**Lid for 96-well PCR plates**

**Who and why**
- Laboratories leave filled plates on benches, in stacks and between robot stations. They need a lid that keeps out dust and droplets and slows evaporation.
- Wells must be visible through it. It is not for use in the thermal cycler.
- Cheap, normally used once. 500,000 a year.

**Must fit**
- Plate bodies from 124.5 x 82.3 to 125.0 x 82.7 mm; plate height 15.5 to 16.1 mm.
- H1 corner of the plate cut at 45°, legs at least 6 mm; other corners about 2 mm radius.
- Outside: the standard microplate footprint, 127.76 x 85.48 mm, ±0.25 mm.
- Plates stacked on top have the same footprint and a hollow base with walls 1.0 to 1.5 mm thick.

**Handling targets**
- Goes on one way round only.
- Finds its place when set down 0.5 mm off centre.
- Lifts straight off with under 0.5 N.
- Side faces at least 6 mm high for robot jaws. Grip is up to 26 N across the long sides, with jaws 8 mm wide. Some jaws are flat and tall; others touch only the lower edge.
- Lowest 7 mm of the covered plate stays free.
- Adds at most 2.5 mm to plate height; mass at most 20 g.
- Carries ten filled, lidded plates, about 5 N. A plate or another lid on top stays within 1 mm of centre.

**Environment**
- -20 to 60 °C; condensate and splashes; wiping with 70% ethanol or dilute bleach.
- Nothing that could contaminate samples, including DNase, RNase and human DNA.

**Maker**
- A labware firm with a tool room, plastics moulding and forming, cutting, printing, assembly and clean packing, and the usual suppliers of sheet, film, rubber and metal parts.

**Design reasoning**

**1.38 mm between plate and footprint**

The outside is fixed at 127.76 x 85.48 mm and the largest plate body is 125.0 x 82.7. That leaves 1.38 mm a side along the length and 1.39 across the width. Wall, draft, locating features and play must all fit in there.

A flat sheet laid on the wells would be cheapest, but it has no side for a robot to grip and nothing to keep it in place. So I take a panel with a skirt. A skirt that reaches almost to the plate's flange would guard best against vapour loss, but 11 mm of it on a 15.5 mm plate puts the rim 4.5 mm above the bench, and the brief wants 7 mm free. I choose an inside depth of 6.5 mm. The rim then stands 15.5 - 6.5 = 9.0 mm up, and with a 1.2 mm panel the outside is 7.7 mm high, enough for the jaws.

A soft gasket would slow evaporation more, but it adds a second material and friction against a lift-off limit of 0.5 N. Weight alone will hold this lid.

The skirt is 1.0 mm thick at the mouth. With 1° of draft inside, its inner face is 1.11 mm in from the footprint at the ceiling. A 1.2 mm wall would put it at 1.31 and leave 0.07 mm for everything else.

I could let the whole inner wall locate the plate, but then, with the same play, an inward bow of 0.15 mm in a long wall makes it rub. Instead, eight small round ribs locate it, two on each wall, and touch along lines. They stand 0.14 to 0.19 mm proud and leave 125.26 x 82.98 mm between crests at the ceiling. The play is 0.13 to 0.14 mm a side on the largest body, and 0.38 and 0.34 on the smallest. The ribs are 70 mm apart on the long walls and 45 on the short ones, which limits how far the lid can twist.

For lead-in, the rim has a 0.25 mm chamfer inside, each rib ramps up over the next 0.45 mm of height, and the rib's own draft adds the last 0.05. Together they steer the lid 0.5 mm a side. Adding the play, even the largest body is caught 0.63 mm off centre.

**One way round**

The lid copies the plate's cut corner, with 45° legs of 6.5 mm outside. Inside, at the ceiling, a centred largest body needs legs of 5.3 mm to clear the diagonal wall. The plate has at least 6, which leaves a gap of about 0.5 mm. Legs of 7.5 mm on the lid would strike that plate. Turned through 180°, the diagonal lands on a full corner of the plate, overlapping it by about 2.5 mm on the smallest body, and the lid sits visibly high. The other outside corners have a 2 mm radius.

**The squeeze sets the panel**

Tall, flat jaws first meet the rim, because the outside has 0.5° of draft. They close 2 x 0.067 = 0.13 mm, at about 1.1 N, before they bear on the panel edge. The panel then takes the 26 N as a thin plate pressed at two opposite points. It buckles at about 4πD/b, with b = 83.3 mm. For polystyrene (3.2 GPa) 1.2 mm thick, D is about 525 N·mm and the limit about 79 N. At 0.8 mm it falls to about 23 N, below the grip. At 1.5 mm the lid would weigh about 20 g, right at its limit. I keep 1.2.

Jaws that touch only the rim bend the skirt as a cantilever. The lever to the root fillet is 6 mm and the load spreads over roughly 8 + 2 x 6 = 20 mm of wall 1.05 thick. So 26 x 6 / (20 x 1.05² / 6) is about 42 MPa, where polystyrene may craze. A thicker skirt doesn't fit, so this stays a limit on the gripper.

**What stands on top**

A continuous raised border would locate the next plate, but it would pen in spilled or wiping liquid. I use four separate ridges, open at the corners: two 90 mm long and two 55 mm, each 0.8 wide and 0.7 high. Their outer faces lie 1.7 mm in from the footprint, so a plate base with 1.5 mm walls has 0.2 mm of play a side. A base with walls over 1.7 mm would stand on the crests and not be located.

The same ridges enter the mouth of another lid, with 0.575 mm of play a side against its ribs. That lid's rim stands on the flat land outside the ridges. The top outer edge is rounded only 0.1 mm, so 0.58 mm of rim bears when centred. Parked upside down, the lid rests on its ridges and the window stays off the bench.

**One shot of clear plastic**

Thermoforming has the cheaper tool, but only the face against the tool is held closely, and I need both the footprint outside and the ribs inside. The skirt also thins as it is drawn. At 500,000 a year an injection mould is justified: two impressions at an assumed 15 s a cycle need about 1,040 hours.

The material is clear medical-grade polystyrene. Polypropylene is hazier. Polycarbonate is tougher and stands more heat, but costs more, and nothing here goes above 60 °C. Polystyrene keeps its shape to about 70 °C.

The mould opens straight and parts flat at the rim. The cavity forms the outside and the ridges, the core the inside and the ribs. The lid shrinks onto the core, so the core has the larger draft, and the ribs thicken toward the ceiling so that they release. A stripper plate pushes on the rim and leaves no ejector marks on the window. Root radii are 0.5 mm at the ceiling and 0.2 at the ridges.

A tunnel gate enters midway along the long wall beside the cut corner, 4 mm above the rim, and shears as the mould opens. Its mark is 1.2 mm across and sunk 0.05 mm, clear of rim and stacking land. The melt runs about 115 mm to the far corners, roughly 96 times the panel thickness, which polystyrene can fill.

Nothing is bought in or joined. The lid is moulded, stripped, cleared of dust with ionised air, inspected, stacked with cut corners aligned, and bagged.

**Check against the brief**

- Footprint: met at nominal, 127.76 x 85.48 mm. If the gate tears and leaves a nub 0.1 mm beyond the rim, the width is 85.58, still inside 85.73.
- Plate fit: met at nominal size and room temperature, with at least 0.13 mm a side. A sharp-edged largest plate sits about 0.06 mm high on the root fillet when centred, and 0.16 at the end of its play. Extra shrinkage of 0.2% would use up the play, so the steel must be trimmed to the first shots. A polypropylene plate at 60 °C could also grow about 0.25 mm more than the lid. To be tested.
- One way round: met.
- Placing 0.5 mm off centre: met, 0.63 mm at worst.
- Lift-off under 0.5 N: the weight is about 0.16 N. With wet well rims I estimate up to 0.4 N; to be tested. A tilted lid can wedge between opposite ribs and lift the plate, so the lift must be straight.
- Side height of 6 mm: met, 7.6 mm up to the rounded top edge.
- Grip of 26 N: met by calculation for jaws that reach the panel. Missed for jaws on the lower edge: against crazing alone I would limit those to 10 N, about 16 MPa. At 0.067 mm a side for 1.1 N, about 6 N there already closes the 0.39 mm between the bare wall and the largest plate, so lifting the lid off by its lower edge needs a lighter grip still. Putting it on 0.5 mm off centre leaves the skirt only 0.63 - 0.5 = 0.13 mm to bend, about 2 N. Can the buyer fit these grippers with flat jaws that reach the panel? If not, they can't handle this lid; polycarbonate would at best cure the crazing, not the pinching of the plate.
- Lowest 7 mm free: met, 9.0 mm.
- Added height: met, 1.9 mm, or about 2.1 at worst on the sharp-edged largest plate.
- Mass: met, 16.0 cm³ x 1.05 g/cm³ = 17 g.
- Stack load of 5 N: met. If only the well rims carry it, about 11 mm in from the edge, the panel sees 5/417 x 11 / 0.24, about 0.6 MPa.
- Stack within 1 mm of centre: met relative to the lid below, 0.2 to 0.7 mm for a nominal plate base, depending on its wall thickness, and 0.575 for a lid. At the end of that play one side of the upper lid's rim, or of a plate base with 1.0 mm walls, barely bears and could slip off the edge, so stacks should be set down centred. Relative to the smallest covered plate, the lid's own play of 0.38 mm adds to this, and a base with 1.0 mm walls can stand 1.08 mm off: missed there. Question to the buyer: can plates stacked on top be limited to base walls of at least 1.25 mm, which keeps even the largest within 0.96 mm, with 0.38 mm of its base on the land? If not, this lid can't serve the thinner ones, as ridges far enough out for 1.0 mm walls wouldn't enter the smallest base with 1.5 mm walls. A ten-plate stack must also be tried for slipping at the end of its play, on a plate base and on a second lid.
- Visible wells: met while the panel is dry, as it is plain and polished. Condensate can fog it; to be tested.
- Dust and droplets: met for what falls from above, as the panel has no opening and the skirt reaches 6.5 mm down the plate.
- Evaporation, wiping, cold handling and sample cleanliness: to be tested.
- Cost: not costed. It is one piece from one shot.

I won't release the lid until the slipping trial is passed and the buyer has answered on the base walls and the lower-edge jaws.

design.py (build123d, millimetres) builds the pieces and their assembly, and ends with product, the parts list, where each made piece names the folder of its shop programs. Its other words: order: each copy with the way it comes from, and how far; stands: false if it is held, hung or bolted down; yearly: how many are made in a year; spec: the ratings, loads, sizes and flows of such a product.

FILE: design.py
from math import radians, tan

from build123d import *


# Shell
LENGTH, WIDTH = 127.76, 85.48  # at the rim: ANSI/SLAS 1 footprint, for grippers and stackers
DEPTH = 6.5
PANEL = 1.2  # thickness
HEIGHT = DEPTH + PANEL
WALL = 1.0  # skirt at the mouth; it thickens toward its root
DRAFT, CORE_DRAFT = 0.5, 1  # degrees, outside and inside
CORNER_R = 2.0
KEY_LEG = 6.5
EDGE_R = 0.1  # small, so that the next lid's rim finds a flat land
ROOT_R = 0.5  # between ceiling and skirt
MOUTH_CHAMFER = 0.25  # with the ramps of the ribs, a lead-in of 0.5

# Stacking ridges on the top face, 124.4 x 82.1 outside: they enter the next lid, or a plate's base with walls of 1.5
RIDGE_LONG, RIDGE_SHORT = 90, 55
RIDGE_INSET = 2.1  # footprint to centre line
RIDGE_W = 0.8
RIDGE_H = 0.7
RIDGE_DRAFT = 2  # degrees
RIDGE_R, RIDGE_ROOT_R = 0.15, 0.2

# Locating ribs in the skirt, 125.26 x 82.98 between crests: over an SBS plate's body, 124.5 x 82.3,
# and over that of a skirted PCR plate, up to 125.0 x 82.7
RIB_PITCH_LONG, RIB_PITCH_SHORT = 70, 45
RIB_INSET = 0.75  # footprint to axis
RIB_R = 0.5  # at the ceiling
RIB_LEAD_R, RIB_LEAD_Z = 0.45, 0.7  # where the ramp begins
RIB_TIP_R, RIB_TIP_Z = WALL - RIB_INSET, MOUTH_CHAMFER  # where it has run out into the wall

# Gate mark, midway along the H-row wall: the tunnel gate shears off here and leaves no stub
GATE_D, GATE_Z = 1.2, 4
GATE_Y = -WIDTH / 2 + GATE_Z * tan(radians(DRAFT))
SCAR = 0.05  # depth

# Handling
MATERIAL = "PS medical"
GRAMS = 17
WEIGHT = 0.16  # N
SQUEEZE = 26  # N, a plate gripper at its hardest
FLEX, FLEX_N = 0.13, 1.1  # travel and N of flat jaws, 8 wide, until both skirts have lost their draft and the panel bears
SQUEEZED = 0.16  # jaw travel at the full squeeze
STACK = 5  # N, ten filled plates on top
CLEAR = DEPTH + 10  # lift before the lid moves sideways
GRIP = [0, -HEIGHT / 2, WIDTH]  # middle of a long wall


def make_lid():
    """The rim lies on z = 0, and well H1 toward -x, -y."""
    with BuildPart() as rib:
        with BuildSketch(Plane.XZ):
            Polygon((0, RIB_TIP_Z), (RIB_TIP_R, RIB_TIP_Z), (RIB_LEAD_R, RIB_LEAD_Z),
                    (RIB_R, DEPTH), (0, DEPTH), align=None)
        revolve(axis=Axis.Z)

    with BuildPart() as lid:
        # Panel and skirt, with the cut corner
        with BuildSketch() as outline:
            Rectangle(LENGTH, WIDTH)
            chamfer(outline.vertices().group_by(Axis.X)[0].sort_by(Axis.Y)[0], KEY_LEG)
            fillet(outline.vertices(), CORNER_R)
        extrude(amount=HEIGHT, taper=DRAFT)
        fillet(lid.edges().group_by(Axis.Z)[-1], EDGE_R)
        with BuildSketch():
            offset(outline.sketch, -WALL)
        extrude(amount=DEPTH, taper=CORE_DRAFT, mode=Mode.SUBTRACT)
        rim, ceiling, _ = lid.faces().filter_by(Plane.XY).sort_by(Axis.Z)
        fillet(ceiling.edges(), ROOT_R)
        chamfer(rim.inner_wires().edges(), MOUTH_CHAMFER)

        # Four stacking ridges
        with BuildSketch(Plane.XY.offset(HEIGHT)):
            with GridLocations(0, WIDTH - 2 * RIDGE_INSET, 1, 2):
                SlotOverall(RIDGE_LONG, RIDGE_W)
            with GridLocations(LENGTH - 2 * RIDGE_INSET, 0, 2, 1):
                SlotOverall(RIDGE_SHORT, RIDGE_W, rotation=90)
        extrude(amount=RIDGE_H, taper=RIDGE_DRAFT)
        fillet(lid.edges().group_by(Axis.Z)[-1], RIDGE_R)
        top = lid.faces().filter_by(Plane.XY).group_by(Axis.Z)[-2][0]
        fillet(top.inner_wires().edges(), RIDGE_ROOT_R)

        # Eight locating ribs, two on each wall
        with GridLocations(RIB_PITCH_LONG, WIDTH - 2 * RIB_INSET, 2, 2):
            add(rib)
        with GridLocations(LENGTH - 2 * RIB_INSET, RIB_PITCH_SHORT, 2, 2):
            add(rib)

        # Gate mark
        with Locations(Plane((0, GATE_Y, GATE_Z), z_dir=(0, -1, 0))):
            Hole(GATE_D / 2, SCAR)
    return lid.part


product = {
    "name": "Low profile PCR plate lid",
    "yearly": 500000,
    "pieces": {"Lid": {"folder": "lid", "material": MATERIAL, "finish": "clear"}},
    "order": [{"put": ["Lid-1"]}],
    "stands": False,
    "spec": {
        "size": [LENGTH, HEIGHT + RIDGE_H, WIDTH],
        "grams": GRAMS,
        "mates": [["Lid-1", "SBS lid"]],  # the low profile kind: full footprint, and a plain ceiling that rests on the plate
        "wetted": ["Lid-1"],  # by condensate and splashes
        "meets": ["water", "ethanol", "bleach"],
        "range_c": [-20, 60],
        "loads": [{"on": "Lid-1", "newtons": SQUEEZE, "way": [0, 0, -1], "at": GRIP},
                  {"on": "Lid-1", "newtons": STACK, "way": [0, 1, 0], "at": [0, -HEIGHT, WIDTH / 2]}],
        "acts": [
            {"act": "lift", "mate": "bench", "from": 0, "to": CLEAR, "grip": "Lid-1", "at": GRIP,
             "by": ["weight"], "curve": [[0, WEIGHT], [CLEAR, WEIGHT]], "source": "worked"},
            {"act": "plate lid on", "mate": "SBS plate", "from": CLEAR, "to": 0, "grip": "Lid-1", "at": GRIP,
             "by": ["weight"], "curve": [[CLEAR, -WEIGHT], [0, -WEIGHT]], "source": "worked"},
            {"act": "plate grip", "mate": "robot gripper", "from": 0, "to": SQUEEZED, "grip": "Lid-1", "at": GRIP,
             "by": ["bending of the skirt"], "curve": [[0, 0], [FLEX, FLEX_N], [SQUEEZED, SQUEEZE]], "source": "worked"},
            {"act": "plate lid off", "mate": "SBS plate", "from": 0, "to": CLEAR, "grip": "Lid-1", "at": GRIP,
             "by": ["weight"], "curve": [[0, WEIGHT], [CLEAR, WEIGHT]], "source": "worked"},
            {"act": "stack on a lid", "mate": "lid below", "from": CLEAR, "to": 0, "grip": "Lid-1", "at": GRIP,
             "by": ["weight"], "curve": [[CLEAR, -WEIGHT], [0, -WEIGHT]], "source": "worked"},
        ],
    },
}

if __name__ == "__main__":
    assembly = Compound(children=[
        Location((0, 0, WIDTH / 2), (90, 0, 0)) * make_lid(),  # Lid-1
    ])
